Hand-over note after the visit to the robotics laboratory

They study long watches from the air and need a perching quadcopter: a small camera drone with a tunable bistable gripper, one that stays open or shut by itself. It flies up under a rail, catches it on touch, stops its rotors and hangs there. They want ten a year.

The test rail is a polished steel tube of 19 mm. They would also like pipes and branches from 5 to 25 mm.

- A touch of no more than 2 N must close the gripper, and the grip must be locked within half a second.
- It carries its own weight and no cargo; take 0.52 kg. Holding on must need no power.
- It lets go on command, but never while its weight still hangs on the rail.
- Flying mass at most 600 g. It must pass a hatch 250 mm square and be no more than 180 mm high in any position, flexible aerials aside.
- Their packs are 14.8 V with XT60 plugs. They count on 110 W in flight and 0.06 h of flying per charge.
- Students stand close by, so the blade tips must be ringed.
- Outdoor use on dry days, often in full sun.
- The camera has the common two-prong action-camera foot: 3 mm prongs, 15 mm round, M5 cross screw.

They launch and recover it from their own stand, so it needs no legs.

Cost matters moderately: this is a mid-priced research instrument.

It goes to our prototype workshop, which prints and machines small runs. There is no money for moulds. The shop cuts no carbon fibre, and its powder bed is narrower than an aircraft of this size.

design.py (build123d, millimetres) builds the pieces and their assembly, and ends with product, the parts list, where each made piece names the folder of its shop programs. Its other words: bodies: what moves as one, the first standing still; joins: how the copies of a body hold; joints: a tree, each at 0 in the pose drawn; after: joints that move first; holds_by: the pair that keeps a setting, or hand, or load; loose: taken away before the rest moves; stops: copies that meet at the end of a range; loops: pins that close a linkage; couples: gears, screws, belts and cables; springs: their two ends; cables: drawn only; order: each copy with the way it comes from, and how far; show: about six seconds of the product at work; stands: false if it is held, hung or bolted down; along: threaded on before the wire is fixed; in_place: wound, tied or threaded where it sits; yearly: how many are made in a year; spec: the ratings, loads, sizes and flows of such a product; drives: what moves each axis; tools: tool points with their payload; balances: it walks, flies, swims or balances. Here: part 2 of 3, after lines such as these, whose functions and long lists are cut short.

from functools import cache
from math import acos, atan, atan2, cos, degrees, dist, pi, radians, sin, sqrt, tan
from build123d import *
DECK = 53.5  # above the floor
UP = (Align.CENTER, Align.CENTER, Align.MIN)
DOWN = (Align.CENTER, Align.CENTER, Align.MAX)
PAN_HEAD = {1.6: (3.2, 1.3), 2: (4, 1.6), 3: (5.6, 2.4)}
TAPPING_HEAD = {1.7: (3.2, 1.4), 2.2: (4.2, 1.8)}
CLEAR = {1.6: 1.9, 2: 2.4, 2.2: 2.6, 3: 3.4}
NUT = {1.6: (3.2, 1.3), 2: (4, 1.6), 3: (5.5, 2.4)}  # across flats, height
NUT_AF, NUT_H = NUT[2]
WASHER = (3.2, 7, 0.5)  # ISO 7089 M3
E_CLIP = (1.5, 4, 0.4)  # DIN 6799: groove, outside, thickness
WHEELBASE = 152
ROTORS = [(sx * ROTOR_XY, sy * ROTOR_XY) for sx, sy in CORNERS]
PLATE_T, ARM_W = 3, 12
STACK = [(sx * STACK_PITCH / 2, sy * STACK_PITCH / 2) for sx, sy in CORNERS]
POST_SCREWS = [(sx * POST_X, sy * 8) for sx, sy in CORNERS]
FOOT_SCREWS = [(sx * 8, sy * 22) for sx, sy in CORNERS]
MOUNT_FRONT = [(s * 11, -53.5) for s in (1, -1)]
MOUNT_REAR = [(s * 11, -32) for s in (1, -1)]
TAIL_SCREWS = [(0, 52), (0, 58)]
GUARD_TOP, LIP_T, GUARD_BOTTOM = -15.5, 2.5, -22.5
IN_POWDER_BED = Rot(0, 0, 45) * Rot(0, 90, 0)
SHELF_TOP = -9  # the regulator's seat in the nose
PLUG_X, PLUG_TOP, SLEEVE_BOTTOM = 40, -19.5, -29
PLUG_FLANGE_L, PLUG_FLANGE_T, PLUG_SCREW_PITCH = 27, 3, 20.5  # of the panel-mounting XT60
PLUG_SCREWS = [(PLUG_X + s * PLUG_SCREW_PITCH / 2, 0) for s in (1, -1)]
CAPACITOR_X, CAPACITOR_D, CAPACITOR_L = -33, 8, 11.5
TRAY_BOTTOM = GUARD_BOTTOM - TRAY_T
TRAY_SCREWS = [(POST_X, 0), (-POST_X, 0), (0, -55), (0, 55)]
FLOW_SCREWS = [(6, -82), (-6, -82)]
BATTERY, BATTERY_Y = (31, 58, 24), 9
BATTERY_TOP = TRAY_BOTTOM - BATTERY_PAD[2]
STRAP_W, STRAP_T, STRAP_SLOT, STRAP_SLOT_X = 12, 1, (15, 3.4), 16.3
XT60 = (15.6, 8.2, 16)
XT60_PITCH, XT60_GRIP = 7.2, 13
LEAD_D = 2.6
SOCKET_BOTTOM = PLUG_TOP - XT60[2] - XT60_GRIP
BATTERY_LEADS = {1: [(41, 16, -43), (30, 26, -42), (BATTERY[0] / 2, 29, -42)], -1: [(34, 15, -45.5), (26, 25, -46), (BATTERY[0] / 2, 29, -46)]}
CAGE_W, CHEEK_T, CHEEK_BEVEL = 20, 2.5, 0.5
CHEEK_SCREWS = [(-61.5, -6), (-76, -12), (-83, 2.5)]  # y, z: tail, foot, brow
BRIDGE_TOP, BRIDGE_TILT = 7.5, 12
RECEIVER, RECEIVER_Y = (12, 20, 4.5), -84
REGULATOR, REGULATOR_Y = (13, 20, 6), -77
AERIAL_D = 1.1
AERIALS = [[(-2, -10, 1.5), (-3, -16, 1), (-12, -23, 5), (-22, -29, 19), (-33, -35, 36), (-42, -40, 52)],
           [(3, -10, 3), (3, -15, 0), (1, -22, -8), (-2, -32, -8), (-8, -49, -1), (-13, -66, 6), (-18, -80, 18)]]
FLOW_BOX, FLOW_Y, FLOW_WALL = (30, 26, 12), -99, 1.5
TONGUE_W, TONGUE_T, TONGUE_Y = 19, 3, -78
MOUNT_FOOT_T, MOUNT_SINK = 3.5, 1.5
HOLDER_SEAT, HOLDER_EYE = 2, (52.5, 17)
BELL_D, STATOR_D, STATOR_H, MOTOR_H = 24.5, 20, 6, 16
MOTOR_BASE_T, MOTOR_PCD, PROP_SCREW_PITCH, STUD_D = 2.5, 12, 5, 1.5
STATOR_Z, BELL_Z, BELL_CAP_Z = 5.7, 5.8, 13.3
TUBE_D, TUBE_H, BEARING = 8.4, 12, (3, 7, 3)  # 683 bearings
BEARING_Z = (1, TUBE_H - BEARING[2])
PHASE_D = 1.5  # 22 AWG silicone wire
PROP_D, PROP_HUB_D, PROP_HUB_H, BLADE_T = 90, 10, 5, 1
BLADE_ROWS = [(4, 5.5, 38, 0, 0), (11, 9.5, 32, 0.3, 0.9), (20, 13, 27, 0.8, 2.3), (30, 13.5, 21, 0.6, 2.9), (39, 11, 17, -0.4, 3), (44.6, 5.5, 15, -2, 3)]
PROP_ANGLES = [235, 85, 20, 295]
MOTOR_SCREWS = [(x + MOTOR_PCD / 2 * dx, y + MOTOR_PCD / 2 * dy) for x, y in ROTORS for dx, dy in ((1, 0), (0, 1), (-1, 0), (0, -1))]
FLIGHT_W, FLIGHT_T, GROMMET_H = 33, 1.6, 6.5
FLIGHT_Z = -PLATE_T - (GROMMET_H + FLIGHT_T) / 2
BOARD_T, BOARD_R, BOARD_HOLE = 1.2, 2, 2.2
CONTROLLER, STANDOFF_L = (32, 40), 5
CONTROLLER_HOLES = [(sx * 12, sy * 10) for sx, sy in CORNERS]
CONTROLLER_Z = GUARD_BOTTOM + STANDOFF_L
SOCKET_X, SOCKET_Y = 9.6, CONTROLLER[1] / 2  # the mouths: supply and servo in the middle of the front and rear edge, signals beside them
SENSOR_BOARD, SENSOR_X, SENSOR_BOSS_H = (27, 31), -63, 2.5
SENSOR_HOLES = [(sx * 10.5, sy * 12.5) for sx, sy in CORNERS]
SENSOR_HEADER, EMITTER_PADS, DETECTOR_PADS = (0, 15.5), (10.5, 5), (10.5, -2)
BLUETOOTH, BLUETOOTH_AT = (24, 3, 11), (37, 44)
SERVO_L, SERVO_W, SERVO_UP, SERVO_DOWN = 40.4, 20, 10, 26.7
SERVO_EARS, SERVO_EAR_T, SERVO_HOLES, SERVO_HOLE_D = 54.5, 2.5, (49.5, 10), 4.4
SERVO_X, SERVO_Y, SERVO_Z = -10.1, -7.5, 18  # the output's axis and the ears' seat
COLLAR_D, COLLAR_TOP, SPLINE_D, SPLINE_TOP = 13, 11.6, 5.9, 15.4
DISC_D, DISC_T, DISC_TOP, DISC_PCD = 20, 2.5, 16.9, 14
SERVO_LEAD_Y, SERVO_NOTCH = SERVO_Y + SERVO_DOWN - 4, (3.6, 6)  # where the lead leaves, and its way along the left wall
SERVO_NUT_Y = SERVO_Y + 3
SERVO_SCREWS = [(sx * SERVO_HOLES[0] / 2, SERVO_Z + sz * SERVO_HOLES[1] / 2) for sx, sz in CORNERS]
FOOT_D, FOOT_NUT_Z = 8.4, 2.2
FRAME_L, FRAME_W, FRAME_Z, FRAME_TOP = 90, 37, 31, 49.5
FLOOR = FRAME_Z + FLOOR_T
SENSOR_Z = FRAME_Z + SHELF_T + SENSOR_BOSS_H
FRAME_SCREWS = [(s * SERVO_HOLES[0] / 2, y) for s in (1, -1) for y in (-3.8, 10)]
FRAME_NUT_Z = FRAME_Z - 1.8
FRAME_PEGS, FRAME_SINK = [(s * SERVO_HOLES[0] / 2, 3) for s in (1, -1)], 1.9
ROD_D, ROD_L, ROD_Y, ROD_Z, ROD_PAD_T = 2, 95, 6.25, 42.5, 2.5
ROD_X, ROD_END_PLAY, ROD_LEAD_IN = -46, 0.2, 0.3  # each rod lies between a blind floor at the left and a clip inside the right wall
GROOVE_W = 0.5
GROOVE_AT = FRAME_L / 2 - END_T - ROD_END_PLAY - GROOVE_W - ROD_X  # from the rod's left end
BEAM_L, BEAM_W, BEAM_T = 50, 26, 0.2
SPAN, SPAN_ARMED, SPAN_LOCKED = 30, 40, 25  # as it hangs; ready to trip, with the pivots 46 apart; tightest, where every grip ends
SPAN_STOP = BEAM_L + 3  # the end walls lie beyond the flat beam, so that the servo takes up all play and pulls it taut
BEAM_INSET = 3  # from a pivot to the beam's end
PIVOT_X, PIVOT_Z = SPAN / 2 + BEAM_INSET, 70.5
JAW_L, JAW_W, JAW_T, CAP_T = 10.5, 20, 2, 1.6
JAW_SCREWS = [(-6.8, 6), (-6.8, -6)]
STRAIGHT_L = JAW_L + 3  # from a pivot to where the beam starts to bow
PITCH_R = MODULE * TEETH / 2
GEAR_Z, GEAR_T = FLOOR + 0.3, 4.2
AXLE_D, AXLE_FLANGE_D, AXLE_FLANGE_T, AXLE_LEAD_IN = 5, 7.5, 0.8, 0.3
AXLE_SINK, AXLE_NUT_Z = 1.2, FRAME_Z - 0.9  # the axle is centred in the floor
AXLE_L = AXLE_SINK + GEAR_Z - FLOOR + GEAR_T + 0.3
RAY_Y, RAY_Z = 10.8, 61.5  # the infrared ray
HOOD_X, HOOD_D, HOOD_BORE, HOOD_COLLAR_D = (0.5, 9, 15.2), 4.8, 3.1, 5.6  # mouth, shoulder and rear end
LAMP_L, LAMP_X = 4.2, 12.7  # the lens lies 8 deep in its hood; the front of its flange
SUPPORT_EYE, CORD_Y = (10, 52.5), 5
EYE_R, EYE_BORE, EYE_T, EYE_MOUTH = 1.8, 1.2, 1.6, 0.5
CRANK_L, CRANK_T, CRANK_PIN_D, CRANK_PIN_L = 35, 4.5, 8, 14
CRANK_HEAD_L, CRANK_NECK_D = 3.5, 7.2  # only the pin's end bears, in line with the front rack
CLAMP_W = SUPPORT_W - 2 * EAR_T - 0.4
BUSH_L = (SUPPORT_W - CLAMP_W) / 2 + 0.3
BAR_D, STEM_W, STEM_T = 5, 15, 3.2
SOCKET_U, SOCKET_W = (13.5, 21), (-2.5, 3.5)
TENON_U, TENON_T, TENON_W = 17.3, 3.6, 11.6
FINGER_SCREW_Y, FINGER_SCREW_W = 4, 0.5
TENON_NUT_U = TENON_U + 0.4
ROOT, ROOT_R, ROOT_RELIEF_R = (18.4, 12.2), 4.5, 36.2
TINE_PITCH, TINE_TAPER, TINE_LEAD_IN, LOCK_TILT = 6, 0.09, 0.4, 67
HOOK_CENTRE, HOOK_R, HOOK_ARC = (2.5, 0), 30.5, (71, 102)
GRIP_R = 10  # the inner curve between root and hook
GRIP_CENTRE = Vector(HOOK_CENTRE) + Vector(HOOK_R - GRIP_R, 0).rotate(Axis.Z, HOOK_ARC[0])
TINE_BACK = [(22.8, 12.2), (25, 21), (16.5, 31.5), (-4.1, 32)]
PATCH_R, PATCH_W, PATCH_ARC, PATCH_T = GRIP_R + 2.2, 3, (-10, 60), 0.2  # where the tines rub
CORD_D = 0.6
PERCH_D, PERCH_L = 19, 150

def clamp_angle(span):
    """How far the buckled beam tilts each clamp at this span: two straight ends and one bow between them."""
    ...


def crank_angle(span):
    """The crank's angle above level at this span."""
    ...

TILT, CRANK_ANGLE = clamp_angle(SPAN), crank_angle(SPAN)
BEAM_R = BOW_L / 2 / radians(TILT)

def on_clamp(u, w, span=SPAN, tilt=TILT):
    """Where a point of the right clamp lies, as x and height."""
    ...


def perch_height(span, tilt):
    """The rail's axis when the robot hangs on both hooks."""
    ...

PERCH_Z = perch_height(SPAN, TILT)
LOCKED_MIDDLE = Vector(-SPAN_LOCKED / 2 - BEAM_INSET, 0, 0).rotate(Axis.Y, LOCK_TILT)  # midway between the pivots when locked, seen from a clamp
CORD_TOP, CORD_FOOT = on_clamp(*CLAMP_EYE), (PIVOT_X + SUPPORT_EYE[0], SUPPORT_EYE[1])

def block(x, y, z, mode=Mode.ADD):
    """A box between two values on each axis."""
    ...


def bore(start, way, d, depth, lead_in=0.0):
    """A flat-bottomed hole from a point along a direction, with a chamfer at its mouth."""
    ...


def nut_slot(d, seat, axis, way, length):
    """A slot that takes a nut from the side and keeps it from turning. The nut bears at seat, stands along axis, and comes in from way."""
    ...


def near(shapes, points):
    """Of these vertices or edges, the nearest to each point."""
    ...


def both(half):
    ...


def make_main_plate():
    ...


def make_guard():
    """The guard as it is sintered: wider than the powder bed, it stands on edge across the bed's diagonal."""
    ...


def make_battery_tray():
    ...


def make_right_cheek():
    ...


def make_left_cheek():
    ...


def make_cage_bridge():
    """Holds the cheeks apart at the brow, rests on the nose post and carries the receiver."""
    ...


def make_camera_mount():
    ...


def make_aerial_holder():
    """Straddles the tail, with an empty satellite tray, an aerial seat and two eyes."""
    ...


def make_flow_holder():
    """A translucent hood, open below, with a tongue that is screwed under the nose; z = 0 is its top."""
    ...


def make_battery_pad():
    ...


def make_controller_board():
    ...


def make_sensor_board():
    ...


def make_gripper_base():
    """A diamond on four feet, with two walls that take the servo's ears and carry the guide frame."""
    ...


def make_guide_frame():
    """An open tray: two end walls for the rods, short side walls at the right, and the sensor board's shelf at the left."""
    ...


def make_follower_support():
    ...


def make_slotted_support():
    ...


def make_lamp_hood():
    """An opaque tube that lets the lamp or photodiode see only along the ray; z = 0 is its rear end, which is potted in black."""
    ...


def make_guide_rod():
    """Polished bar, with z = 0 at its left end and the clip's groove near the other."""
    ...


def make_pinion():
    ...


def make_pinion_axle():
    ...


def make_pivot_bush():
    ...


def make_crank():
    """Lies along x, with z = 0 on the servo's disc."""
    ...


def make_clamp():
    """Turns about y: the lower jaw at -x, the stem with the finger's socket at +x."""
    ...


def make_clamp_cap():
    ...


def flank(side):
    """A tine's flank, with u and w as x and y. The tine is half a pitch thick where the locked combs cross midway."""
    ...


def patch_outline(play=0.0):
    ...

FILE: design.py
def make_tine(patched):
    """One tapered tine, with a lead-in at its tip and, on the patched sides, a recess in which the sandpaper lies flush."""
    on_hook = lambda angle: Vector(HOOK_CENTRE) + Vector(HOOK_R, 0).rotate(Axis.Z, angle)
    with BuildPart() as tine:
        with BuildSketch(Plane.XZ):
            with BuildLine():
                ThreePointArc(on_hook(HOOK_ARC[0]), on_hook(sum(HOOK_ARC) / 2), on_hook(HOOK_ARC[1]))
                Polyline(on_hook(HOOK_ARC[0]), GRIP_CENTRE, ROOT, *TINE_BACK[:2])
                ThreePointArc(*TINE_BACK[1:])
                Line(TINE_BACK[3], on_hook(HOOK_ARC[1]))
            make_face()
            with Locations(ROOT):
                Circle(ROOT_R)
            with Locations(GRIP_CENTRE):
                Circle(GRIP_R, mode=Mode.SUBTRACT)
        extrude(amount=TINE_PITCH / 2, both=True)
        for side in (1, -1):
            split(bisect_by=Plane(flank(side)), keep=Keep.TOP if side > 0 else Keep.BOTTOM)
        tip = tine.faces().sort_by(Axis.X)[0]
        chamfer(tip.edges().sort_by(Axis.Y)[::3], TINE_LEAD_IN)
        for side in patched:
            extrude(flank(side) * patch_outline(0.1), amount=side * PATCH_T, mode=Mode.SUBTRACT)
    return tine.part


def tines(count):
    """Each tine's y, and the sides on which it meets a tine of the other comb."""
    places = [(k - (count - 1) / 2) * TINE_PITCH for k in range(count)]
    return [(y, [side for side in (-1, 1) if side * y < 2 * TINE_PITCH]) for y in places]


def make_finger(count):
    """A comb of hooked tines on a round root, with a tenon for the clamp's socket."""
    comb = [(y, make_tine(patched)) for y, patched in tines(count)]
    with BuildPart() as finger:
        block((TENON_U - TENON_T / 2, TENON_U + TENON_T / 2), both(TENON_W / 2), (SOCKET_W[0], SOCKET_W[1]))
        chamfer(finger.edges().group_by(Axis.Z)[0], 0.4)
        block((SOCKET_U[0] + 1, SOCKET_U[1]), both(STEM_W / 2), (SOCKET_W[1], ROOT[1]))
        with Locations((ROOT[0], 0, ROOT[1])):
            Cylinder(ROOT_R - 0.1, (count - 1) * TINE_PITCH, rotation=(90, 0, 0))
        with Locations(2 * LOCKED_MIDDLE):  # room for the other comb's hooks at the tightest span
            Cylinder(ROOT_RELIEF_R, count * TINE_PITCH, rotation=(90, 0, 0), mode=Mode.SUBTRACT)
        for y, tine in comb:
            with Locations((0, y)):
                add(tine)
        for s in (1, -1):
            bore((SOCKET_U[1], s * FINGER_SCREW_Y, FINGER_SCREW_W), (-1, 0, 0), CLEAR[1.6], 7)
            nut_slot(1.6, (TENON_NUT_U, s * FINGER_SCREW_Y, FINGER_SCREW_W), (-1, 0, 0), (0, s, 0), 3)
    return finger.part


def make_five_tine_finger():
    return make_finger(5)


def make_four_tine_finger():
    return make_finger(4)


def make_friction_patch():
    # Waterproof abrasive paper, let into a tine's flank
    with BuildPart() as patch:
        extrude(patch_outline(), amount=PATCH_T)
    return patch.part


def make_beam():
    """The flat strip as it sits, snapped down between the clamps; the origin is the bottom of its bow."""
    straight = STRAIGHT_L - BEAM_INSET
    on_bow = lambda s, r, run=0: Vector(s * run, -r).rotate(Axis.Z, s * TILT) + Vector(0, BEAM_R)
    with BuildPart() as beam:
        with BuildSketch(Plane.XZ):
            with BuildLine():
                inner, outer = BEAM_R - BEAM_T / 2, BEAM_R + BEAM_T / 2
                for r in (inner, outer):
                    ThreePointArc(on_bow(-1, r), (0, BEAM_R - r), on_bow(1, r))
                for s in (1, -1):
                    Polyline(on_bow(s, inner), on_bow(s, inner, straight), on_bow(s, outer, straight), on_bow(s, outer))
            make_face()
        extrude(amount=BEAM_W / 2, both=True)
        for s in (1, -1):
            for u, y in JAW_SCREWS:
                p = on_bow(s, BEAM_R - 1, STRAIGHT_L + u)
                bore((p.X, y, p.Y), (s * sin(radians(TILT)), 0, -cos(radians(TILT))), CLEAR[2], 2)
    return beam.part


BEAM_Z = on_clamp(-STRAIGHT_L, 0)[1] - BEAM_R * (1 - cos(radians(TILT)))
CORD_L = dist(CORD_TOP, CORD_FOOT)


def make_return_cord():
    """A closed ring, stretched along z between its two hooks. It pulls 0.4 N when the beam is flat, and 0.75 N when it is locked."""
    slack = (EYE_BORE - CORD_D) / 2
    with BuildPart() as cord:
        with BuildLine(Plane.YZ) as path:
            half = EYE_T / 2 + CORD_D / 2 + 0.2
            FilletPolyline((-half, slack), (half, slack), (half, CORD_L - slack), (-half, CORD_L - slack), radius=0.45, close=True)
        with BuildSketch(Plane((0, half, CORD_L / 2))):
            Circle(CORD_D / 2)
        sweep(path=path.wire())
    return cord.part


# ---------------------------------------------------------------- bought pieces

def make_servo_case():
    mid = SERVO_X
    with BuildPart() as case:
        with BuildSketch(Plane.XY.offset(-SERVO_DOWN)):
            with Locations((mid, 0)):
                RectangleRounded(SERVO_L, SERVO_W, 1)
        extrude(amount=SERVO_DOWN + SERVO_UP)
        chamfer(case.edges().group_by(Axis.Z)[-1], 0.8)
        with BuildSketch(Plane.XZ):  # the lid slopes off at the motor's end
            with Locations((mid - SERVO_L / 2, SERVO_UP)):
                Polygon((0, -4), (2.4, 0), (0, 0), align=None)
        extrude(amount=SERVO_W / 2, both=True, mode=Mode.SUBTRACT)
        for z in (-3, -19):  # seams between lid, aluminium middle and floor
            with BuildSketch(Plane.XY.offset(z)):
                with Locations((mid, 0)):
                    Rectangle(SERVO_L + 1, SERVO_W + 1)
                    RectangleRounded(SERVO_L - 0.5, SERVO_W - 0.5, 0.8, mode=Mode.SUBTRACT)
            extrude(amount=0.3, mode=Mode.SUBTRACT)
        with BuildSketch():
            with Locations((mid, 0)):
                RectangleRounded(SERVO_EARS, SERVO_W - 1, 1.6)
                with GridLocations(*SERVO_HOLES, 2, 2):
                    Circle(SERVO_HOLE_D / 2, mode=Mode.SUBTRACT)
        extrude(amount=SERVO_EAR_T)
        with Locations((0, 0, SERVO_UP)):
            Cylinder(COLLAR_D / 2, COLLAR_TOP - SERVO_UP, align=UP)
            with Locations((-8, 0)):
                Cylinder(5, COLLAR_TOP - SERVO_UP, align=UP)
        block((-27.5, -15), both(8), (SERVO_UP - 0.2, SERVO_UP), Mode.SUBTRACT)  # recess for the label
        bore((0, 0, COLLAR_TOP), (0, 0, -1), SPLINE_D + 0.1, 4)
        with BuildSketch(Plane.YZ.offset(mid + SERVO_L / 2)):  # the lead's grommet
            with Locations((0, SERVO_Y - SERVO_LEAD_Y)):
                RectangleRounded(4.6, 3, 1)
        extrude(amount=2)
    return case.part


def make_servo_output():
    with BuildPart() as output:
        with Locations((0, 0, SPLINE_TOP)):
            Cylinder(SPLINE_D / 2, SPLINE_TOP - COLLAR_TOP + 4, align=DOWN)
            with PolarLocations(SPLINE_D / 2, 25):
                Box(0.6, 0.3, 3.4, align=DOWN, mode=Mode.SUBTRACT)
            Hole(1.5, 5)
    return output.part


def make_servo_disc():
    with BuildPart() as disc:
        with Locations((0, 0, DISC_TOP)):
            Cylinder(DISC_D / 2, DISC_T, align=DOWN)
            chamfer(disc.edges().filter_by(GeomType.CIRCLE), 0.3)
            Cylinder(4.5, DISC_TOP - COLLAR_TOP - 0.5, align=DOWN)
            Hole(1.6)
            with PolarLocations(DISC_PCD / 2, 4):
                Hole(1.5)
        bore((0, 0, SPLINE_TOP), (0, 0, -1), SPLINE_D, 5)
    return disc.part


def make_motor_base():
    with BuildPart() as base:
        with BuildSketch():
            for angle in (0, 90):
                SlotCenterToCenter(MOTOR_PCD, 4.6, rotation=angle)
            Circle(5.5)
            with PolarLocations(MOTOR_PCD / 2, 4):
                Circle(1, mode=Mode.SUBTRACT)
        extrude(amount=MOTOR_BASE_T)
        Cylinder(TUBE_D / 2, TUBE_H, align=UP)
        Hole(BEARING[1] / 2 - 0.6)
        bore((0, 0, 0), (0, 0, 1), BEARING[1], BEARING_Z[0] + BEARING[2])
        bore((0, 0, TUBE_H), (0, 0, -1), BEARING[1], BEARING[2])
    return base.part


def make_motor_stator():
    """Twelve laminated teeth on a hub."""
    with BuildPart() as stator:
        with BuildSketch(Plane.XY.offset(STATOR_Z)):
            Circle(STATOR_D / 2)
            Circle(STATOR_D / 2 - 0.6, mode=Mode.SUBTRACT)
            with PolarLocations(STATOR_D / 2, 12, 15):
                Rectangle(2, 1, mode=Mode.SUBTRACT)
            with PolarLocations(7.3, 12):
                Rectangle(4.8, 1.2)
            Circle(TUBE_D / 2 + 0.9)
            Circle(TUBE_D / 2, mode=Mode.SUBTRACT)
        extrude(amount=STATOR_H)
    return stator.part


def make_motor_windings():
    """Twelve coils, joined by the ring of their crossovers."""
    with BuildPart() as coil:
        for r, w, h in ((TUBE_D / 2 + 1, 2.4, STATOR_H + 1.6), (STATOR_D / 2 - 0.9, 4, STATOR_H + 2.6)):
            with BuildSketch(Plane.YZ.offset(r)):
                RectangleRounded(w, h, w / 2 - 0.2)
        loft()
        Box(STATOR_D, 1.2, STATOR_H, mode=Mode.SUBTRACT)
    with BuildPart() as windings:
        with Locations((0, 0, STATOR_Z + STATOR_H / 2)):
            with PolarLocations(0, 12):
                add(coil.part)
        with BuildSketch(Plane.XY.offset(STATOR_Z)):
            Circle(TUBE_D / 2 + 1.5)
            Circle(TUBE_D / 2 + 0.3, mode=Mode.SUBTRACT)
        extrude(amount=-0.6)
    return windings.part


def make_motor_bearing():
    with BuildPart() as bearing:
        Cylinder(BEARING[1] / 2, BEARING[2], align=UP)
        Hole(BEARING[0] / 2)
        for z in (0, BEARING[2] - 0.2):  # shields
            with BuildSketch(Plane.XY.offset(z)):
                Circle(3)
                Circle(2.1, mode=Mode.SUBTRACT)
            extrude(amount=0.2, mode=Mode.SUBTRACT)
    return bearing.part


def make_motor_bell():
    """Steel ring with fourteen magnets, spoked cap, shaft and its retaining collar."""
    with BuildPart() as bell:
        with BuildSketch(Plane.XY.offset(BELL_Z)):
            Circle(BELL_D / 2)
            Circle(STATOR_D / 2 + 0.25, mode=Mode.SUBTRACT)
            with PolarLocations(STATOR_D / 2 + 0.45, 14):
                Rectangle(1.6, 0.9, mode=Mode.SUBTRACT)
        extrude(amount=BELL_CAP_Z - BELL_Z)
        with Locations((0, 0, BELL_CAP_Z)):
            Cone(BELL_D / 2, BELL_D / 2 - 1.3, 1.3, align=UP)
        with BuildSketch(Plane.XY.offset(BELL_CAP_Z)):
            with PolarLocations(7.6, 6, 30):
                RectangleRounded(4, 5, 1.5)
        extrude(amount=1.3, mode=Mode.SUBTRACT)
        with Locations((0, 0, MOTOR_H)):
            Cylinder(4.3, MOTOR_H - TUBE_H - 0.4, align=DOWN)
            with Locations((PROP_SCREW_PITCH / 2, 0), (-PROP_SCREW_PITCH / 2, 0)):
                Hole(1, MOTOR_H - TUBE_H - 0.4)
            Cylinder(STUD_D / 2, PROP_HUB_H - 1, align=UP)
        with Locations((0, 0, 0.3)):
            Cylinder(BEARING[0] / 2 - 0.02, BELL_CAP_Z - 0.3, align=UP)
            Cylinder(2.05, BEARING_Z[0] - 0.35, align=UP)
        with Locations((0, 0, TUBE_H)):
            Cylinder(2.05, 0.4, align=UP)
    return bell.part


def make_propeller(hand):
    """Three blades; hand is +1 if it lifts when it turns anticlockwise, seen from above. z = 0 is the hub's top."""
    with BuildPart() as blade:
        for r, chord, angle, sweep_by, rise in BLADE_ROWS:
            with BuildSketch(Plane.YZ.offset(r)):
                with Locations((hand * sweep_by, rise - PROP_HUB_H / 2)):
                    Ellipse(chord / 2, BLADE_T * (0.75 - r / PROP_D * 0.8), rotation=hand * angle)
        loft()
    with BuildPart() as propeller:
        Cylinder(PROP_HUB_D / 2, PROP_HUB_H, align=DOWN)
        with PolarLocations(0, 3):
            add(blade.part)
        Hole(STUD_D / 2)
        with Locations((0, PROP_SCREW_PITCH / 2), (0, -PROP_SCREW_PITCH / 2)):
            Hole(1.05)
    return propeller.part


def make_flight_controller():
    # Gyro, processor and four speed controllers on one board
    with BuildPart() as board:
        with BuildSketch():
            RectangleRounded(FLIGHT_W, FLIGHT_W, 3.5)
            with Locations(*STACK):
                Circle(1.5, mode=Mode.SUBTRACT)
        extrude(amount=FLIGHT_T)
        with Locations((0, 0, FLIGHT_T)):
            Box(8, 8, 1.2, align=UP)
            with Locations((9, 0), (-9, 0)):
                Box(3, 3, 1, align=UP)
            with Locations((0, 11), (0, -11)):
                Box(7, 4, 2, align=UP)
        with GridLocations(4, 4.4, 6, 4):
            Box(3.2, 3.2, 0.9, align=DOWN)
    return board.part


def make_grommet():
    with BuildPart() as grommet:
        Cylinder(1.5, GROMMET_H, align=UP)
        with Locations((0, 0, 0), (0, 0, (GROMMET_H + FLIGHT_T) / 2)):
            Cylinder(2.1, (GROMMET_H - FLIGHT_T) / 2, align=UP)
        Hole(1.05)
    return grommet.part


def make_standoff():
    with BuildPart() as standoff:
        with BuildSketch():
            RegularPolygon(NUT_AF / 2, 6, major_radius=False)
            Circle(1, mode=Mode.SUBTRACT)
        extrude(amount=STANDOFF_L)
    return standoff.part


def make_sleeved(size):
    """A board or pack in shrink sleeve, standing on z = 0."""
    with BuildPart() as unit:
        Box(*size, align=UP)
        fillet(unit.edges(), min(size) / 6)
    return unit.part


def make_aerial(points):
    with BuildPart() as aerial:
        with BuildLine() as path:
            Spline(*points, tangents=[(0, -1, 0), (Vector(points[-1]) - Vector(points[-2])).normalized()], tangent_scalars=(1, 1))
        with BuildSketch(Plane(points[0], z_dir=(0, -1, 0))):
            Circle(AERIAL_D / 2)
        sweep(path=path.line)
    return aerial.part


def make_flow_sensor():
    # Optical-flow camera and range finder, looking down
    with BuildPart() as sensor:
        with BuildSketch():
            RectangleRounded(FLOW_BOX[0] - 2 * FLOW_WALL - 0.4, FLOW_BOX[1] - 2 * FLOW_WALL - 0.4, 2.5)
        extrude(amount=-7)
        with Locations((-7, 0, -7), (1, 0, -7), (8, 0, -7)):
            Cylinder(3, 3, align=DOWN)
    return sensor.part


def make_bluetooth_module():
    with BuildPart() as module:
        Box(BLUETOOTH[0], 1.2, BLUETOOTH[2], align=(Align.CENTER, Align.MIN, Align.CENTER))
        block((-6, 5), (0, BLUETOOTH[1]), both(4.5))
        block((7, BLUETOOTH[0] / 2), (0, BLUETOOTH[1]), both(5))
    return module.part


def make_capacitor():
    with BuildPart() as capacitor:
        Cylinder(CAPACITOR_D / 2, CAPACITOR_L, align=UP)
        fillet(capacitor.edges().filter_by(GeomType.CIRCLE), 0.5)
    return capacitor.part


def xt60_outline(less=0.0):
    """As on every XT60, the square end is plus and the chamfered end minus; plus lies at +x, with the red leads."""
    with BuildSketch() as outline:
        Rectangle(XT60[0] - less, XT60[1] - less)
        chamfer(outline.vertices().group_by(Axis.X)[0], 2.4 - less * 0.3)
    return outline.sketch


def make_xt60_plug():
    with BuildPart() as plug:
        extrude(xt60_outline(), amount=-XT60[2])
        with BuildSketch(Plane.XY.offset(-XT60[2])):
            add(xt60_outline(1.6))
        extrude(amount=7.5, mode=Mode.SUBTRACT)
        with BuildSketch():
            SlotOverall(PLUG_FLANGE_L, XT60[1])
            with GridLocations(PLUG_SCREW_PITCH, 0, 2, 1):
                Circle(CLEAR[2.2] / 2, mode=Mode.SUBTRACT)
        extrude(amount=-PLUG_FLANGE_T)
        with GridLocations(XT60_PITCH, 0, 2, 1):
            Cylinder(1.9, 3, align=UP)
    return plug.part


def make_xt60_socket():
    with BuildPart() as socket:
        extrude(xt60_outline(), amount=-XT60_GRIP)
        extrude(xt60_outline(1.56), amount=7.5)
        with Locations((0, XT60[1] / 2, -4.5), (0, -XT60[1] / 2, -4.5)):  # finger grips
            with GridLocations(2, 0, 4, 1):
                Box(0.8, 0.8, 6, mode=Mode.SUBTRACT)
    return socket.part


def make_battery_lead(side):
    """From the side of the socket's cap to the pack's rear corner, above the pack's underside; side is +1 for the outer, red lead."""
    start = (PLUG_X + side * (XT60_PITCH / 2 - 0.2), XT60[1] / 2, SOCKET_BOTTOM + LEAD_D)
    with BuildPart() as lead:
        with BuildLine() as path:
            Spline(start, *BATTERY_LEADS[side], tangents=[(0, 1, 0), (-1, 0, 0)], tangent_scalars=(1, 1))
        with BuildSketch(Plane(start, z_dir=(0, 1, 0))):
            Circle(LEAD_D / 2)
        sweep(path=path.line)
    return lead.part


def make_battery_strap():
    low = BATTERY_TOP - BATTERY[2]
    with BuildPart() as strap:
        with BuildSketch(Plane.XZ):
            with Locations((0, (low + GUARD_BOTTOM) / 2)):
                RectangleRounded(BATTERY[0] + 2 * STRAP_T, GUARD_BOTTOM - low + 2 * STRAP_T, 1.5)
                RectangleRounded(BATTERY[0], GUARD_BOTTOM - low, 0.5, mode=Mode.SUBTRACT)
        extrude(amount=STRAP_W / 2, both=True)
    return strap.part


def make_lamp():
    """A 3 mm infrared lamp or photodiode, with z = 0 at the front of its flange."""
    with BuildPart() as lamp:
        Cylinder(1.5, LAMP_L, align=UP)
        fillet(lamp.edges().group_by(Axis.Z)[-1], 1.4)
        Cylinder(1.9, 1, align=DOWN)
        with Locations((0, 1.25, -1), (0, -1.25, -1)):
            Box(0.5, 0.5, 3, align=DOWN)
    return lamp.part


@cache
def make_screw(d, length, tapping=False):
    """A pan-head screw with a cross recess."""
    head_d, head_h = (TAPPING_HEAD if tapping else PAN_HEAD)[d]
    tip, point = (0.1 * d, 0.8 * d) if tapping else (0.38 * d, 0.12 * d)
    with BuildPart() as screw:
        with BuildSketch(Plane.XZ) as half:
            Polygon((0, -length), (tip, -length), (d / 2, point - length), (d / 2, 0), (head_d / 2, 0), (head_d / 2, head_h), (0, head_h), align=None)
            fillet(near(half.vertices(), [(head_d / 2, head_h)]), head_h * 0.58)
        revolve(axis=Axis.Z)
        with Locations((0, 0, head_h)):
            for angle in (0, 90):
                Box(head_d * 0.52, head_d * 0.12, head_h * 0.65, rotation=(0, 0, angle), align=DOWN, mode=Mode.SUBTRACT)
    return screw.part


def make_pivot_screw():
    """A socket cap screw M2 x 35."""
    with BuildPart() as screw:
        Cylinder(1, 35, align=DOWN)
        Cylinder(1.9, 2, align=UP)
        chamfer(screw.edges().group_by(Axis.Z)[-1], 0.2)
        with BuildSketch(Plane.XY.offset(2)):
            RegularPolygon(0.75, 6, major_radius=False)
        extrude(amount=-1.1, mode=Mode.SUBTRACT)
    return screw.part


@cache
def make_nut(d):
    with BuildPart() as nut:
        with BuildSketch():
            RegularPolygon(NUT[d][0] / 2, 6, major_radius=False)
            Circle(d / 2, mode=Mode.SUBTRACT)
        extrude(amount=NUT[d][1])
    return nut.part


def make_washer():
    with BuildPart() as washer:
        Cylinder(WASHER[1] / 2, WASHER[2], align=UP)
        Hole(WASHER[0] / 2)
    return washer.part


def make_e_clip():
    """Open toward +x."""
    with BuildPart() as clip:
        with BuildSketch():
            Circle(E_CLIP[1] / 2)
            Circle(E_CLIP[0] / 2, mode=Mode.SUBTRACT)
            Rectangle(E_CLIP[1], 1.28, align=(Align.MIN, Align.CENTER), mode=Mode.SUBTRACT)
        extrude(amount=E_CLIP[2])
    return clip.part


def make_perch():
    with BuildPart() as perch:
        Cylinder(PERCH_D / 2, PERCH_L, rotation=(90, 0, 0))
        Cylinder(PERCH_D / 2 - 0.5, PERCH_L, rotation=(90, 0, 0), mode=Mode.SUBTRACT)
    return perch.part


# ---------------------------------------------------------------- places

def at(x, y, z, way=(0, 0, 1)):
    """A place at a height above the deck, with the piece's z along way."""
    return Plane((x, y, DECK + z), z_dir=way).location if way != (0, 0, 1) else Pos(x, y, DECK + z)


def in_slot(x, y, z, axis, way):
    """A nut's place in its slot, with a corner toward the mouth."""
    return Plane((x, y, DECK + z), x_dir=way, z_dir=axis).location


TOP, BELOW, FRONT, REAR, RIGHT, LEFT = (0, 0, 1), (0, 0, -1), (0, -1, 0), (0, 1, 0), (1, 0, 0), (-1, 0, 0)
ON_DECK = at(0, 0, 0)
SERVO = Plane((SERVO_X, SERVO_Y, DECK + SERVO_Z), x_dir=(-1, 0, 0), z_dir=FRONT).location
CRANK = SERVO * Rot(0, 0, -CRANK_ANGLE)
SUPPORTS = [at(PIVOT_X, 0, 0), at(-PIVOT_X, 0, 0)]  # right, then left, as all pairs below
CLAMPS = [Rot(0, 0, turn) * at(PIVOT_X, 0, PIVOT_Z) * Rot(0, -TILT, 0) for turn in (0, 180)]
CORDS = [Rot(0, 0, turn) * at(CORD_FOOT[0], CORD_Y, CORD_FOOT[1]) * Rot(0, degrees(atan2(CORD_TOP[0] - CORD_FOOT[0], CORD_TOP[1] - CORD_FOOT[1])), 0) for turn in (0, 180)]
PATCHES = [place * Pos(0, y, 0) * flank(side) * Pos(0, 0, min(side, 0) * PATCH_T) for place, count in zip(CLAMPS, (4, 5)) for y, sides in tines(count) for side in sides]
PIVOT_END = CLAMP_W / 2 + BUSH_L
MOTORS = [at(x, y, -PLATE_T) * Rot(180, 0, 0) for x, y in ROTORS]
PROPS = [at(x, y, -PLATE_T - MOTOR_H) * Rot(0, 0, angle) for (x, y), angle in zip(ROTORS, PROP_ANGLES)]
BELLS = [at(x, y, -PLATE_T) * Rot(0, 0, angle + 90) * Rot(180, 0, 0) for (x, y), angle in zip(ROTORS, PROP_ANGLES)]
RECEIVER_PLACE = at(0, RECEIVER_Y, BRIDGE_TOP) * Rot(BRIDGE_TILT, 0, 0)

if __name__ == "__main__":
    motor_base, stator, windings, bearing, bell = make_motor_base(), make_motor_stator(), make_motor_windings(), make_motor_bearing(), make_motor_bell()
    clamp, cap, patch, bush, cord, rod = make_clamp(), make_clamp_cap(), make_friction_patch(), make_pivot_bush(), make_return_cord(), make_guide_rod()
    anticlockwise, clockwise, grommet, standoff, nut, lamp = make_propeller(1), make_propeller(-1), make_grommet(), make_standoff(), make_nut(2), make_lamp()
    hood, washer, clip = make_lamp_hood(), make_washer(), make_e_clip()
    assembly = Compound(children=[
        ON_DECK * make_main_plate(),  # Main plate-1
        ON_DECK * IN_POWDER_BED.inverse() * make_guard(),  # Guard-1
        *[at(x, y, 0) * make_screw(2.2, 9.5, True) for x, y in POST_SCREWS],  # Guard screw
        *[place * motor_base for place in MOTORS],  # Motor base
        *[place * stator for place in MOTORS],  # Motor stator
        *[place * windings for place in MOTORS],  # Motor windings
        *[place * Pos(0, 0, z) * bearing for place in MOTORS for z in BEARING_Z],  # Motor bearing
        *[place * bell for place in BELLS],  # Motor bell
        *[at(x, y, 0) * make_screw(2, 6) for x, y in MOTOR_SCREWS],  # Motor screw
        *[place * anticlockwise for place in PROPS[1::2]],  # Anticlockwise propeller
        *[place * clockwise for place in PROPS[0::2]],  # Clockwise propeller
        *[place * Pos(0, s * PROP_SCREW_PITCH / 2, -PROP_HUB_H) * Rot(180, 0, 0) * make_screw(2, 8) for place in PROPS for s in (1, -1)],  # Propeller screw
        at(0, 0, FLIGHT_Z) * make_flight_controller(),  # Flight controller-1
        *[at(x, y, -PLATE_T - GROMMET_H) * grommet for x, y in STACK],  # Grommet
        *[at(x, y, 0) * make_screw(2, 12) for x, y in STACK],  # Stack screw
        *[at(x, y, -PLATE_T - GROMMET_H, BELOW) * nut for x, y in STACK],  # Stack nut
        at(CAPACITOR_X, 0, GUARD_BOTTOM) * make_capacitor(),  # Capacitor-1
        at(PLUG_X, 0, PLUG_TOP) * make_xt60_plug(),  # Supply plug-1

        *[at(x, y, PLUG_TOP - PLUG_FLANGE_T, BELOW) * make_screw(2.2, 8, True) for x, y in PLUG_SCREWS],  # Plug screw
        at(PLUG_X, 0, PLUG_TOP - XT60[2]) * make_xt60_socket(),  # Battery socket-1
        at(0, 0, GUARD_BOTTOM) * make_battery_tray(),  # Battery tray-1
        *[at(x, y, TRAY_BOTTOM, BELOW) * make_screw(2.2, 9.5, True) for x, y in TRAY_SCREWS],  # Tray screw
        *[at(x, y, GUARD_BOTTOM) * standoff for x, y in CONTROLLER_HOLES],  # Standoff
        *[at(x, y, TRAY_BOTTOM, BELOW) * make_screw(2, 10) for x, y in CONTROLLER_HOLES],  # Standoff screw
        at(0, 0, CONTROLLER_Z) * make_controller_board(),  # Controller board-1
        *[at(x, y, CONTROLLER_Z + BOARD_T) * nut for x, y in CONTROLLER_HOLES],  # Controller nut
        at(0, BATTERY_Y, BATTERY_TOP) * make_battery_pad(),  # Battery pad-1
        at(0, BATTERY_Y, BATTERY_TOP - BATTERY[2]) * make_sleeved(BATTERY),  # Battery-1
        ON_DECK * make_battery_lead(1),  # Battery plus lead-1
        ON_DECK * make_battery_lead(-1),  # Battery minus lead-1
        ON_DECK * make_battery_strap(),  # Battery strap-1
        Plane((CAGE_W / 2 + CHEEK_T, 0, DECK), x_dir=(0, 1, 0), z_dir=(1, 0, 0)).location * make_right_cheek(),  # Right cheek-1
        Plane((-CAGE_W / 2 - CHEEK_T, 0, DECK), x_dir=(0, -1, 0), z_dir=(-1, 0, 0)).location * make_left_cheek(),  # Left cheek-1
        ON_DECK * make_cage_bridge(),  # Cage bridge-1
        *[at(s * (CAGE_W / 2 + CHEEK_T), y, z, (s, 0, 0)) * make_screw(2.2, 8, True) for s in (1, -1) for y, z in CHEEK_SCREWS],  # Cheek screw
        at(0, REGULATOR_Y, SHELF_TOP) * make_sleeved(REGULATOR),  # Regulator-1
        RECEIVER_PLACE * make_sleeved(RECEIVER),  # Receiver-1
        RECEIVER_PLACE * make_aerial(AERIALS[0]),  # Upper aerial-1
        RECEIVER_PLACE * make_aerial(AERIALS[1]),  # Lower aerial-1
        at(0, 0, TRAY_BOTTOM) * make_flow_holder(),  # Flow sensor holder-1
        at(0, FLOW_Y, TRAY_BOTTOM - FLOW_WALL) * make_flow_sensor(),  # Flow sensor-1
        *[at(x, y, TRAY_BOTTOM - TONGUE_T, BELOW) * make_screw(2.2, 9.5, True) for x, y in FLOW_SCREWS],  # Flow holder screw
        ON_DECK * make_camera_mount(),  # Camera mount-1
        *[at(x, y, MOUNT_FOOT_T - MOUNT_SINK) * make_screw(2.2, 13, True) for x, y in MOUNT_FRONT],  # Mount front screw
        *[at(x, y, MOUNT_FOOT_T - MOUNT_SINK) * make_screw(2, 8) for x, y in MOUNT_REAR],  # Mount rear screw
        *[at(x, y, -PLATE_T, BELOW) * nut for x, y in MOUNT_REAR],  # Mount nut
        ON_DECK * make_aerial_holder(),  # Aerial holder-1
        *[at(x, y, HOLDER_SEAT) * make_screw(2.2, 13, True) for x, y in TAIL_SCREWS],  # Tail screw
        ON_DECK * make_gripper_base(),  # Gripper base-1
        *[at(x, y, -PLATE_T, BELOW) * make_screw(2, 8) for x, y in FOOT_SCREWS],  # Base screw
        *[in_slot(x, y, FOOT_NUT_Z, TOP, REAR) * nut for x, y in FOOT_SCREWS],  # Base nut
        SERVO * make_servo_case(),  # Servo case-1
        CRANK * make_servo_output(),  # Servo output-1
        CRANK * make_servo_disc(),  # Servo disc-1
        *[at(x, SERVO_Y - SERVO_EAR_T, z, FRONT) * washer for x, z in SERVO_SCREWS],  # Servo washer
        *[at(x, SERVO_Y - SERVO_EAR_T - WASHER[2], z, FRONT) * make_screw(3, 10) for x, z in SERVO_SCREWS],  # Servo screw
        *[in_slot(x, SERVO_NUT_Y, z, REAR, RIGHT) * make_nut(3) for x, z in SERVO_SCREWS],  # Servo nut
        CRANK * Pos(0, 0, DISC_TOP) * make_crank(),  # Crank-1
        CRANK * Pos(0, 0, DISC_TOP + CRANK_T) * make_screw(3, 10),  # Hub screw-1
        CRANK * Pos(DISC_PCD / 2, 0, DISC_TOP + CRANK_T) * make_screw(3, 8),  # Crank screw-1
        ON_DECK * make_guide_frame(),  # Guide frame-1
        *[at(x, y, FLOOR - FRAME_SINK) * make_screw(2, 6) for x, y in FRAME_SCREWS],  # Frame screw
        *[in_slot(x, y, FRAME_NUT_Z, BELOW, RIGHT) * nut for x, y in FRAME_SCREWS],  # Frame nut
        *[at(ROD_X, s * ROD_Y, ROD_Z, RIGHT) * rod for s in (1, -1)],  # Guide rod
        *[in_slot(ROD_X + GROOVE_AT + GROOVE_W - E_CLIP[2], s * ROD_Y, ROD_Z, RIGHT, BELOW) * clip for s in (1, -1)],  # Rod clip
        at(0, 0, GEAR_Z) * make_pinion(),  # Pinion-1
        at(0, 0, FLOOR - AXLE_SINK) * make_pinion_axle(),  # Pinion axle-1
        at(0, 0, FLOOR - AXLE_SINK + AXLE_L + AXLE_FLANGE_T) * make_screw(2, 10),  # Axle screw-1
        at(0, 0, AXLE_NUT_Z) * nut,  # Axle nut-1
        SUPPORTS[0] * make_follower_support(),  # Follower support-1
        SUPPORTS[1] * make_slotted_support(),  # Slotted support-1
        *[at(s * (PIVOT_X + HOOD_X[2]), RAY_Y, RAY_Z, (-s, 0, 0)) * hood for s in (1, -1)],  # Lamp hood
        at(PIVOT_X + LAMP_X, RAY_Y, RAY_Z, LEFT) * lamp,  # Infrared emitter-1
        at(-PIVOT_X - LAMP_X, RAY_Y, RAY_Z, RIGHT) * lamp,  # Infrared detector-1
        *[place * clamp for place in CLAMPS],  # Clamp
        *[place * Rot(s * 90, 0, 0) * Pos(0, 0, CLAMP_W / 2) * bush for place in CLAMPS for s in (1, -1)],  # Pivot bush
        *[at(s * PIVOT_X, -PIVOT_END, PIVOT_Z, FRONT) * make_pivot_screw() for s in (1, -1)],  # Pivot screw
        *[at(s * PIVOT_X, PIVOT_END, PIVOT_Z, REAR) * nut for s in (1, -1)],  # Pivot nut
        at(0, 0, BEAM_Z) * make_beam(),  # Beam-1
        *[place * Pos(0, 0, BEAM_T / 2) * cap for place in CLAMPS],  # Clamp cap
        *[place * Pos(u, y, BEAM_T / 2 + CAP_T) * make_screw(2, 6) for place in CLAMPS for u, y in JAW_SCREWS],  # Beam screw
        *[place * Pos(u, y, -BEAM_T / 2 - JAW_T - NUT_H) * nut for place in CLAMPS for u, y in JAW_SCREWS],  # Beam nut
        CLAMPS[0] * make_four_tine_finger(),  # Four-tine finger-1
        CLAMPS[1] * make_five_tine_finger(),  # Five-tine finger-1
        *[place * Pos(SOCKET_U[1], s * FINGER_SCREW_Y, FINGER_SCREW_W) * Rot(0, 90, 0) * make_screw(1.6, 6) for place in CLAMPS for s in (1, -1)],  # Tenon screw
        *[place * Plane((TENON_NUT_U, s * FINGER_SCREW_Y, FINGER_SCREW_W), x_dir=REAR, z_dir=LEFT).location * make_nut(1.6) for place in CLAMPS for s in (1, -1)],  # Tenon nut
        *[place * patch for place in PATCHES],  # Friction patch
        *[place * cord for place in CORDS],  # Return cord
        at(SENSOR_X, 0, SENSOR_Z) * make_sensor_board(),  # Sensor board-1
        *[at(SENSOR_X + x, y, SENSOR_Z + BOARD_T) * make_screw(1.7, 6, True) for x, y in SENSOR_HOLES],  # Sensor screw
        at(BLUETOOTH_AT[0], FRAME_W / 2, BLUETOOTH_AT[1]) * make_bluetooth_module(),  # Bluetooth module-1
        at(0, 0, PERCH_Z) * make_perch(),  # Perch-1
    ])

# ---------------------------------------------------------------- product

def copies(name, *numbers):
    return [f"{name}-{n}" for n in numbers]


def first(name, count):
    return copies(name, *range(1, count + 1))


def put(names, way, travel):
    return {"put": [names] if isinstance(names, str) else names, "from": list(way), "travel": travel}


def point(x, y, z):
    return [x, y, DECK + z]


def headings(places):
    """The direction of a smooth line at each of its points; a short first or last leg sets the direction at that end."""
    legs = [b - a for a, b in zip(places, places[1:])]
    inner = [a.normalized() * b.length + b.normalized() * a.length for a, b in zip(legs, legs[1:])]
    return [way.normalized() for way in (legs[0], *inner, legs[-1])]


def cable(d, finish, *points, start="frame"):
    """A lead through points of x, y and height; its first two points are on the body that it starts from."""
    places = [Vector(point(*p)) for p in points]
    return {"d": d, "finish": finish, "through": [[start if k < 2 else "frame", list(p), list(way)] for k, (p, way) in enumerate(zip(places, headings(places)))]}


def ribbon(d, finishes, across, *points, start="frame", pins=None):
    """Wires side by side along one line; across is the way in which they lie at its start, and pins the step from each wire's pin to the next at its end."""
    places, sides = [Vector(p) for p in points], [Vector(across)]
    for way in headings(places):
        sides.append((sides[-1] - way * sides[-1].dot(way)).normalized())
    steps = [side * d for side in sides[1:]]
    if pins:
        steps[-2:] = [Vector(pins)] * 2
    return [cable(d, finish, *[tuple(p + step * (k - (len(finishes) - 1) / 2)) for p, step in zip(places, steps)], start=start) for k, finish in enumerate(finishes)]


def to_controller(x, y, socket_x, z):
    """Down through the plate's slot and forward to a socket at the controller board's rear edge."""
    return [(x, y, 2), (x, y, -4), (x, y - 2.5, -10), ((x + socket_x) / 2, 34, z + 0.6), (socket_x, 25, z), (socket_x, SOCKET_Y, z)]


def phase_wires(sx, sy):
    """Under an arm, then between the gripper's screw and the grommet to the flight controller's pads: a driver passes them."""
    along = lambda r, z: (r * sqrt(0.5), r * sqrt(0.5), z)
    under = FLIGHT_Z - PHASE_D / 2
    line = [along(WHEELBASE / 2 - 6, -PLATE_T - 1.5), along(WHEELBASE / 2 - 14, -PLATE_T - 1.2), along(42, -PLATE_T - 1.3), (21, 23, -6), (15, 19.5, under), (10.5, 17.1, under), (6, 14.8, under)]
    return ribbon(PHASE_D, [BLACK_WIRE] * 3, (sx, -sy, 0), *[(sx * x, sy * y, z) for x, y, z in line])


def made(folder, material, finish, **more):
    return {"folder": folder, "material": material, "finish": finish, **more}


def bought(name, material, finish, grams, **more):
    return {"bought": name, "material": material, "finish": finish, "grams": grams, **more}


def tapped(d, pitch, places, z0, z1):
    return [{"male": False, "d": d, "pitch": pitch, "from": [x, y, z0], "to": [x, y, z1]} for x, y in places]


def cross(r):
    return [(r, 0), (0, r), (-r, 0), (0, -r)]


GREEN, ORANGE, BLACK = "#c3e02c plastic", "#ffa81e plastic", "black plastic"
MOTOR = "brushless outrunner motor 2006, 1950 KV, 14.8 V, 12 A, shaft 1.5"
SERVO_NAME = "hobby servo standard 60 g, digital, 180 deg, 1.47 N m, 6 V 2.6 A, metal gears, potentiometer, with 25-tooth disc"
RECEIVER_NAME = "radio receiver 2.4 GHz, 5 V, in clear sleeve, with two aerials"
ROTOR_NAMES = ["front right rotor", "rear right rotor", "rear left rotor", "front left rotor"]
PROP_NAMES = ["Clockwise propeller-1", "Anticlockwise propeller-1", "Clockwise propeller-2", "Anticlockwise propeller-2"]
FINGERS, SIDES = ["Four-tine finger-1", "Five-tine finger-1"], ["right", "left"]
LEADS, LAMPS = ["Battery plus lead-1", "Battery minus lead-1"], ["Infrared emitter-1", "Infrared detector-1"]
SUPPORT_BODIES, SUPPORT_NAMES = ["follower support", "slotted support"], ["Follower support-1", "Slotted support-1"]
CLAMP_U = [(s * cos(radians(TILT)), 0, sin(radians(TILT))) for s in (1, -1)]
CLAMP_UP = [(-s * sin(radians(TILT)), 0, cos(radians(TILT))) for s in (1, -1)]
CRANK_PIN = point(SERVO_X - CRANK_L * cos(radians(CRANK_ANGLE)), SERVO_Y - DISC_TOP + CRANK_PIN_L - CRANK_HEAD_L / 2, SERVO_Z + CRANK_L * sin(radians(CRANK_ANGLE)))
SLIDE = [(SPAN - SPAN_STOP) / 2, (SPAN - SPAN_LOCKED) / 2]
OPEN_TILT = 48  # the furthest that the beam, arched upward, tilts the clamps open
LIFTED, DROPPED = 77, 125  # the rail's height when the rotors have lifted the hooks off it, and when the robot has dropped away


def pair(name, k):
    return copies(name, 2 * k + 1, 2 * k + 2)


def patches(k):
    return copies("Friction patch", *range(8 * k + 1, 8 * k + 9))


def finger_steps(k):
    up, sides = Vector(CLAMP_UP[k]), [side * (1 - 2 * k) for _, sides in tines(4 + k) for side in sides]
    return [{"put": [FINGERS[k]]},
            *[{"put": [name for name, side in zip(patches(k), sides) if side == way], "path": [[0, way * 0.8, 0], list(up * 30)]} for way in (1, -1)],
            *[put(name, (0, way * (1 - 2 * k), 0), 8) for name, way in zip(pair("Tenon nut", k), (1, -1))],
            put(f"Clamp-{k + 1}", -up, 12), put(pair("Tenon screw", k), CLAMP_U[k], 12)]


def jaw_steps(k):
    up = Vector(CLAMP_UP[k])
    return [{"put": [f"@{SIDES[k]} finger"], "path": [list(up * -3), [50 * (1 - 2 * k), 0, 0]]}, {"put": [f"Clamp cap-{k + 1}"], "path": [list(up * 2), [0, -35, 0]]},
            {"put": pair("Beam screw", k), "path": [list(up * 9), [0, -35, 0]]}, put(pair("Beam nut", k), -up, 10)]


def moment(span, tilt, rail, turns, seconds):
    move = {"crank": crank_angle(span) - CRANK_ANGLE, "right clamp": tilt - TILT, "left clamp": tilt - TILT, "rail": rail - PERCH_Z}
    return {"move": move | {name: -360 * turns * (-1) ** k for k, name in enumerate(ROTOR_NAMES)}, "seconds": seconds, "steady": True}


ARMED_TILT, HANGING = clamp_angle(SPAN_ARMED), perch_height(SPAN_LOCKED, LOCK_TILT)
RED_WIRE, BLACK_WIRE, WHITE_WIRE, YELLOW_WIRE = "#d8342a rubber", "black rubber", "white rubber", "#e6d870 rubber"
POLES = [(1, RED_WIRE), (-1, BLACK_WIRE)]
SLACK_TURN = [(0.35 * (k - 4), -36.5 + 4.3 * sin(k * pi / 4), -10.3 + 4.3 * cos(k * pi / 4)) for k in range(9)]
POWER_Z, SIGNAL_Z = [CONTROLLER_Z + BOARD_T + rise for rise in (3.3, 1.6)]  # where leads enter the controller's large and small sockets
REGULATOR_REAR, LAMP_LEGS = REGULATOR_Y + REGULATOR[1] / 2, PIVOT_X + LAMP_X + 4
EMITTER_START, DETECTOR_START = [[(s * LAMP_LEGS, RAY_Y, RAY_Z), (s * (LAMP_LEGS + 0.8), RAY_Y, RAY_Z - 2)] for s in (1, -1)]
EMITTER_END, DETECTOR_END = [[(SENSOR_X + x, y, SENSOR_Z + BOARD_T + rise) for rise in (4, 0)] for x, y in (EMITTER_PADS, DETECTOR_PADS)]

product = {
    "name": "Perching quadcopter drone with bistable gripper",
    "yearly": 10,
    "pieces": {
        "Main plate": made("main_plate", "aluminium 7075-T6", "black anodised"),
        "Guard": made("guard", "PA12", BLACK),
        "Battery tray": made("battery_tray", "phenolic laminate", "#1c1c1e plastic"),
        "Right cheek": made("right_cheek", "aluminium 6061-T6", "black anodised"),
        "Left cheek": made("left_cheek", "aluminium 6061-T6", "black anodised"),
        "Cage bridge": made("cage_bridge", "PA12", BLACK),
        "Camera mount": made("camera_mount", "PETG", ORANGE),
        "Aerial holder": made("aerial_holder", "PETG", ORANGE),
        "Flow sensor holder": made("flow_sensor_holder", "resin", "#dcdad8 plastic"),
        "Battery pad": made("battery_pad", "foam", "black rubber"),
        "Controller board": made("controller_board", "FR4", "green"),
        "Sensor board": made("sensor_board", "FR4", "blue"),
        "Gripper base": made("gripper_base", "resin", GREEN),
        "Guide frame": made("guide_frame", "resin", GREEN),
        "Slotted support": made("slotted_support", "resin", GREEN),
        "Follower support": made("follower_support", "resin", GREEN),
        "Pinion": made("pinion", "resin", GREEN),
        "Crank": made("crank", "resin", GREEN),
        "Clamp": made("clamp", "resin", GREEN),
        "Clamp cap": made("clamp_cap", "resin", GREEN),
        "Four-tine finger": made("four_tine_finger", "resin", GREEN),
        "Five-tine finger": made("five_tine_finger", "resin", GREEN),
        "Lamp hood": made("lamp_hood", "resin", BLACK),
        "Friction patch": made("friction_patch", "card", "#2a2a2a"),  # waterproof abrasive paper
        "Beam": made("beam", "PET", "black paint", flexible=True),  # flat when free; only the clamps bow it
        "Pinion axle": made("pinion_axle", "brass C360", "brass"),
        "Pivot bush": made("pivot_bush", "brass C360", "brass"),
        "Guide rod": made("guide_rod", "stainless steel 303", "stainless steel"),  # greased, as are the racks and the crank's channel
        "Return cord": bought("O-ring 7 x 0.6, silicone, 50 Shore A", "silicone", "white rubber", 0.01, flexible=True),
        "Servo case": bought(SERVO_NAME, "pa6, glass-filled", BLACK, 58.8),
        "Servo output": bought(SERVO_NAME, "brass", "brass", 1.2, threads=tapped(3, 0.5, [(0, 0)], SPLINE_TOP, SPLINE_TOP - 5)),
        "Servo disc": bought(SERVO_NAME, "aluminium", "aluminium", 2, threads=tapped(3, 0.5, cross(DISC_PCD / 2), DISC_TOP, DISC_TOP - DISC_T)),
        "Motor base": bought(MOTOR, "aluminium 7075", "black anodised", 1.2, threads=tapped(2, 0.4, cross(MOTOR_PCD / 2), 0, MOTOR_BASE_T)),
        "Motor stator": bought(MOTOR, "silicon steel", "steel", 5.4),
        "Motor windings": bought(MOTOR, "copper", "copper", 4.4),
        "Motor bearing": bought(MOTOR, "bearing steel", "steel", 0.45),
        "Motor bell": bought(MOTOR, "aluminium and steel", "black anodised", 9.1, threads=tapped(2, 0.4, cross(PROP_SCREW_PITCH / 2)[::2], MOTOR_H, TUBE_H + 0.4)),
        "Anticlockwise propeller": bought("propeller 90 mm, 3 inch pitch, three blades, anticlockwise", "PC", "clear", 1.8),
        "Clockwise propeller": bought("propeller 90 mm, 3 inch pitch, three blades, clockwise", "PC", "clear", 1.8),
        "Flight controller": bought("flight controller board with gyro and four 20 A speed controllers, 14.8 V, 25.5 mm holes", "FR4", BLACK, 9),
        "Grommet": bought("damping grommet M2 x 6.5", "silicone", "black rubber", 0.07),
        "Capacitor": bought("low-ESR capacitor 330 uF 25 V, 8 x 11.5", "aluminium", BLACK, 1),
        "Regulator": bought("switching regulator module, 14.8 V to 6 V, 3 A, in sleeve", "FR4", BLACK, 4),
        "Receiver": bought(RECEIVER_NAME, "FR4", "#b9c2bd plastic", 2),
        "Upper aerial": bought(RECEIVER_NAME, "coaxial cable", "#cfd2d0 plastic", 0.3, flexible=True),
        "Lower aerial": bought(RECEIVER_NAME, "coaxial cable", "#cfd2d0 plastic", 0.3, flexible=True),
        "Flow sensor": bought("optical-flow and range sensor module, 5 V 0.5 W", "FR4", "#a8946a plastic", 4.5),
        "Bluetooth module": bought("Bluetooth serial module, 3.3 V", "FR4", "#20262c plastic", 1.5),
        "Infrared emitter": bought("infrared LED 3 mm, 860 nm, 26 deg beam, 66 mW/sr at 33 mA, 1.4 V, 0.05 W", "epoxy", BLACK, 0.1),
        "Infrared detector": bought("infrared photodiode 3 mm, 730 to 1100 nm, with daylight filter", "epoxy", BLACK, 0.1),
        "Battery": bought("lithium polymer battery pack 4S, 14.8 V, 0.65 Ah, 75 C", "lithium polymer", BLACK, 74),
        "Battery plus lead": bought("silicone wire 16 AWG, red", "copper", "#d8342a rubber", 0.7),
        "Battery minus lead": bought("silicone wire 16 AWG, black", "copper", "black rubber", 0.6),
        "Battery strap": bought("hook-and-loop battery strap 12 x 160", "fabric", "black fabric", 1.5, flexible=True),
        "Supply plug": bought("XT60 plug, male, with screw flange, 60 A", "PA6", "#e8b422 plastic", 4),
        "Battery socket": bought("XT60 plug, female, with side-entry cap, 60 A", "PA6", "#e8b422 plastic", 3.6),
        "Standoff": bought("hexagon standoff M2 x 5, female-female, 4 across flats, brass", "brass", "brass", 0.49, threads=tapped(2, 0.4, [(0, 0)], 0, STANDOFF_L)),
        "Perch": bought("stainless tube 19 x 0.5, the rail that it hangs from", "stainless steel", "chrome", 34, prop=True),
        # Machine screws and nuts are set with a thread-lock that is safe on plastics; tapping screws lock in the threads that they form
        **{name: {"bought": size} for size, names in {
            "ISO7045 M1.6x6": ["Tenon screw"], "ISO7045 M2x6": ["Motor screw", "Beam screw", "Frame screw"],
            "ISO7045 M2x8": ["Propeller screw", "Mount rear screw", "Base screw"], "ISO7045 M2x10": ["Axle screw", "Standoff screw"],
            "ISO7045 M2x12": ["Stack screw"], "ISO4762 M2x35": ["Pivot screw"], "ISO7045 M3x8": ["Crank screw"], "ISO7045 M3x10": ["Hub screw", "Servo screw"],
            "ISO4032 M1.6": ["Tenon nut"], "ISO4032 M3": ["Servo nut"], "ISO7089 M3": ["Servo washer"], "DIN6799 1.5": ["Rod clip"],
            "ISO4032 M2": ["Stack nut", "Controller nut", "Mount nut", "Axle nut", "Beam nut", "Base nut", "Frame nut", "Pivot nut"],
            "TAPPING 1.7x6": ["Sensor screw"], "TAPPING 2.2x8": ["Cheek screw", "Plug screw"],
            "TAPPING 2.2x9.5": ["Guard screw", "Tray screw", "Flow holder screw"], "TAPPING 2.2x13": ["Mount front screw", "Tail screw"]}.items() for name in names},
    },
    "bodies": {
        "frame": ["Main plate-1"],
        "rail": ["Perch-1"],
        **{name: [f"Motor bell-{k + 1}", PROP_NAMES[k], *pair("Propeller screw", k)] for k, name in enumerate(ROTOR_NAMES)},
        "crank": ["Servo output-1", "Servo disc-1", "Crank-1", "Hub screw-1", "Crank screw-1"],
        "slotted support": ["Slotted support-1", "Lamp hood-2", "Infrared detector-1"],
        "pinion": ["Pinion-1"],
        "follower support": ["Follower support-1", "Lamp hood-1", "Infrared emitter-1"],
        **{f"{side} clamp": [*[f"{n}-{k + 1}" for n in ("Clamp", "Clamp cap", "Pivot screw", "Pivot nut")], FINGERS[k], *patches(k),
                             *[c for n in ("Pivot bush", "Beam screw", "Beam nut", "Tenon screw", "Tenon nut") for c in pair(n, k)]]
           for k, side in enumerate(SIDES)},
    },
    "joins": [
        *[[patch, FINGERS[k], "glue"] for k in (0, 1) for patch in patches(k)],
        *[[f"Lamp hood-{k + 1}", other, "glue"] for k in (0, 1) for other in (LAMPS[k], SUPPORT_NAMES[k])],
        ["Bluetooth module-1", "Guide frame-1", "glue"], ["Receiver-1", "Cage bridge-1", "glue"], ["Regulator-1", "Guard-1", "glue"],  # double-sided tape
        ["Flow sensor-1", "Flow sensor holder-1", "glue"], ["Capacitor-1", "Guard-1", "glue"],
        ["Battery socket-1", "Supply plug-1", "press"],  # held by the spring of its contacts and pulled off by hand
        ["Battery pad-1", "Battery tray-1", "glue"],
        *[[lead, end, "solder"] for lead in LEADS for end in ("Battery-1", "Battery socket-1")],  # to the cells' tabs and the socket's cups; the pack is bought so
        ["Battery strap-1", "Battery-1", "tie"], ["Battery strap-1", "Battery tray-1", "tie"],  # drawn tight and closed by hook and loop
    ],
    "joints": [
        *[{"name": name, "type": "hinge", "on": "frame", "moves": name, "at": point(*ROTORS[k], -PLATE_T), "axis": [0, 0, 1]} for k, name in enumerate(ROTOR_NAMES)],
        {"name": "crank", "type": "hinge", "on": "frame", "moves": "crank", "at": point(SERVO_X, SERVO_Y - COLLAR_TOP, SERVO_Z), "axis": [0, 1, 0],
         "range": [crank_angle(SPAN_STOP) - CRANK_ANGLE, crank_angle(SPAN_LOCKED) - CRANK_ANGLE]},
        {"name": "slotted support", "type": "slide", "on": "frame", "moves": "slotted support", "at": point(-PIVOT_X, -ROD_Y, ROD_Z), "axis": [1, 0, 0], "range": SLIDE},
        {"name": "pinion", "type": "hinge", "on": "frame", "moves": "pinion", "at": point(0, 0, GEAR_Z + GEAR_T / 2), "axis": [0, 0, 1]},
        {"name": "follower support", "type": "slide", "on": "frame", "moves": "follower support", "at": point(PIVOT_X, ROD_Y, ROD_Z), "axis": [-1, 0, 0], "range": SLIDE},
        # The beam turns the clamps as the span changes, up to where the combs wedge; no ratio gives that, so they are moved on their own
        *[{"name": f"{side} clamp", "type": "hinge", "on": SUPPORT_BODIES[k], "moves": f"{side} clamp", "at": point(PIVOT_X * (1 - 2 * k), 0, PIVOT_Z), "axis": [0, 2 * k - 1, 0],
           "range": [-OPEN_TILT - TILT, LOCK_TILT - TILT], "holds_by": ["Beam-1", f"Clamp-{k + 1}"]} for k, side in enumerate(SIDES)],
        # The rail is no part of the robot, which only hangs on it: this is the robot's rise and fall, as seen from its deck
        {"name": "rail", "type": "slide", "on": "frame", "moves": "rail", "at": point(0, 0, PERCH_Z), "axis": [0, 0, 1], "range": [LIFTED - PERCH_Z, DROPPED - PERCH_Z], "loose": True,
         "after": {"crank": crank_angle(SPAN_ARMED) - CRANK_ANGLE, "right clamp": -ARMED_TILT - TILT, "left clamp": -ARMED_TILT - TILT}},
    ],
    "loops": [{"between": ["slotted support", "crank"], "type": "slot", "at": CRANK_PIN, "axis": [0, 1, 0], "along": [0, 0, 1]}],
    "couples": [{"follows": "pinion", "drive": "slotted support", "ratio": degrees(1 / PITCH_R), "between": ["Pinion-1", "Slotted support-1"]},
                {"follows": "follower support", "drive": "pinion", "ratio": radians(PITCH_R), "between": ["Follower support-1", "Pinion-1"]}],
    "stops": [*[{"joint": body, "at": end, "between": [name, "Guide frame-1"]} for body, name in zip(SUPPORT_BODIES, SUPPORT_NAMES) for end in SLIDE]],
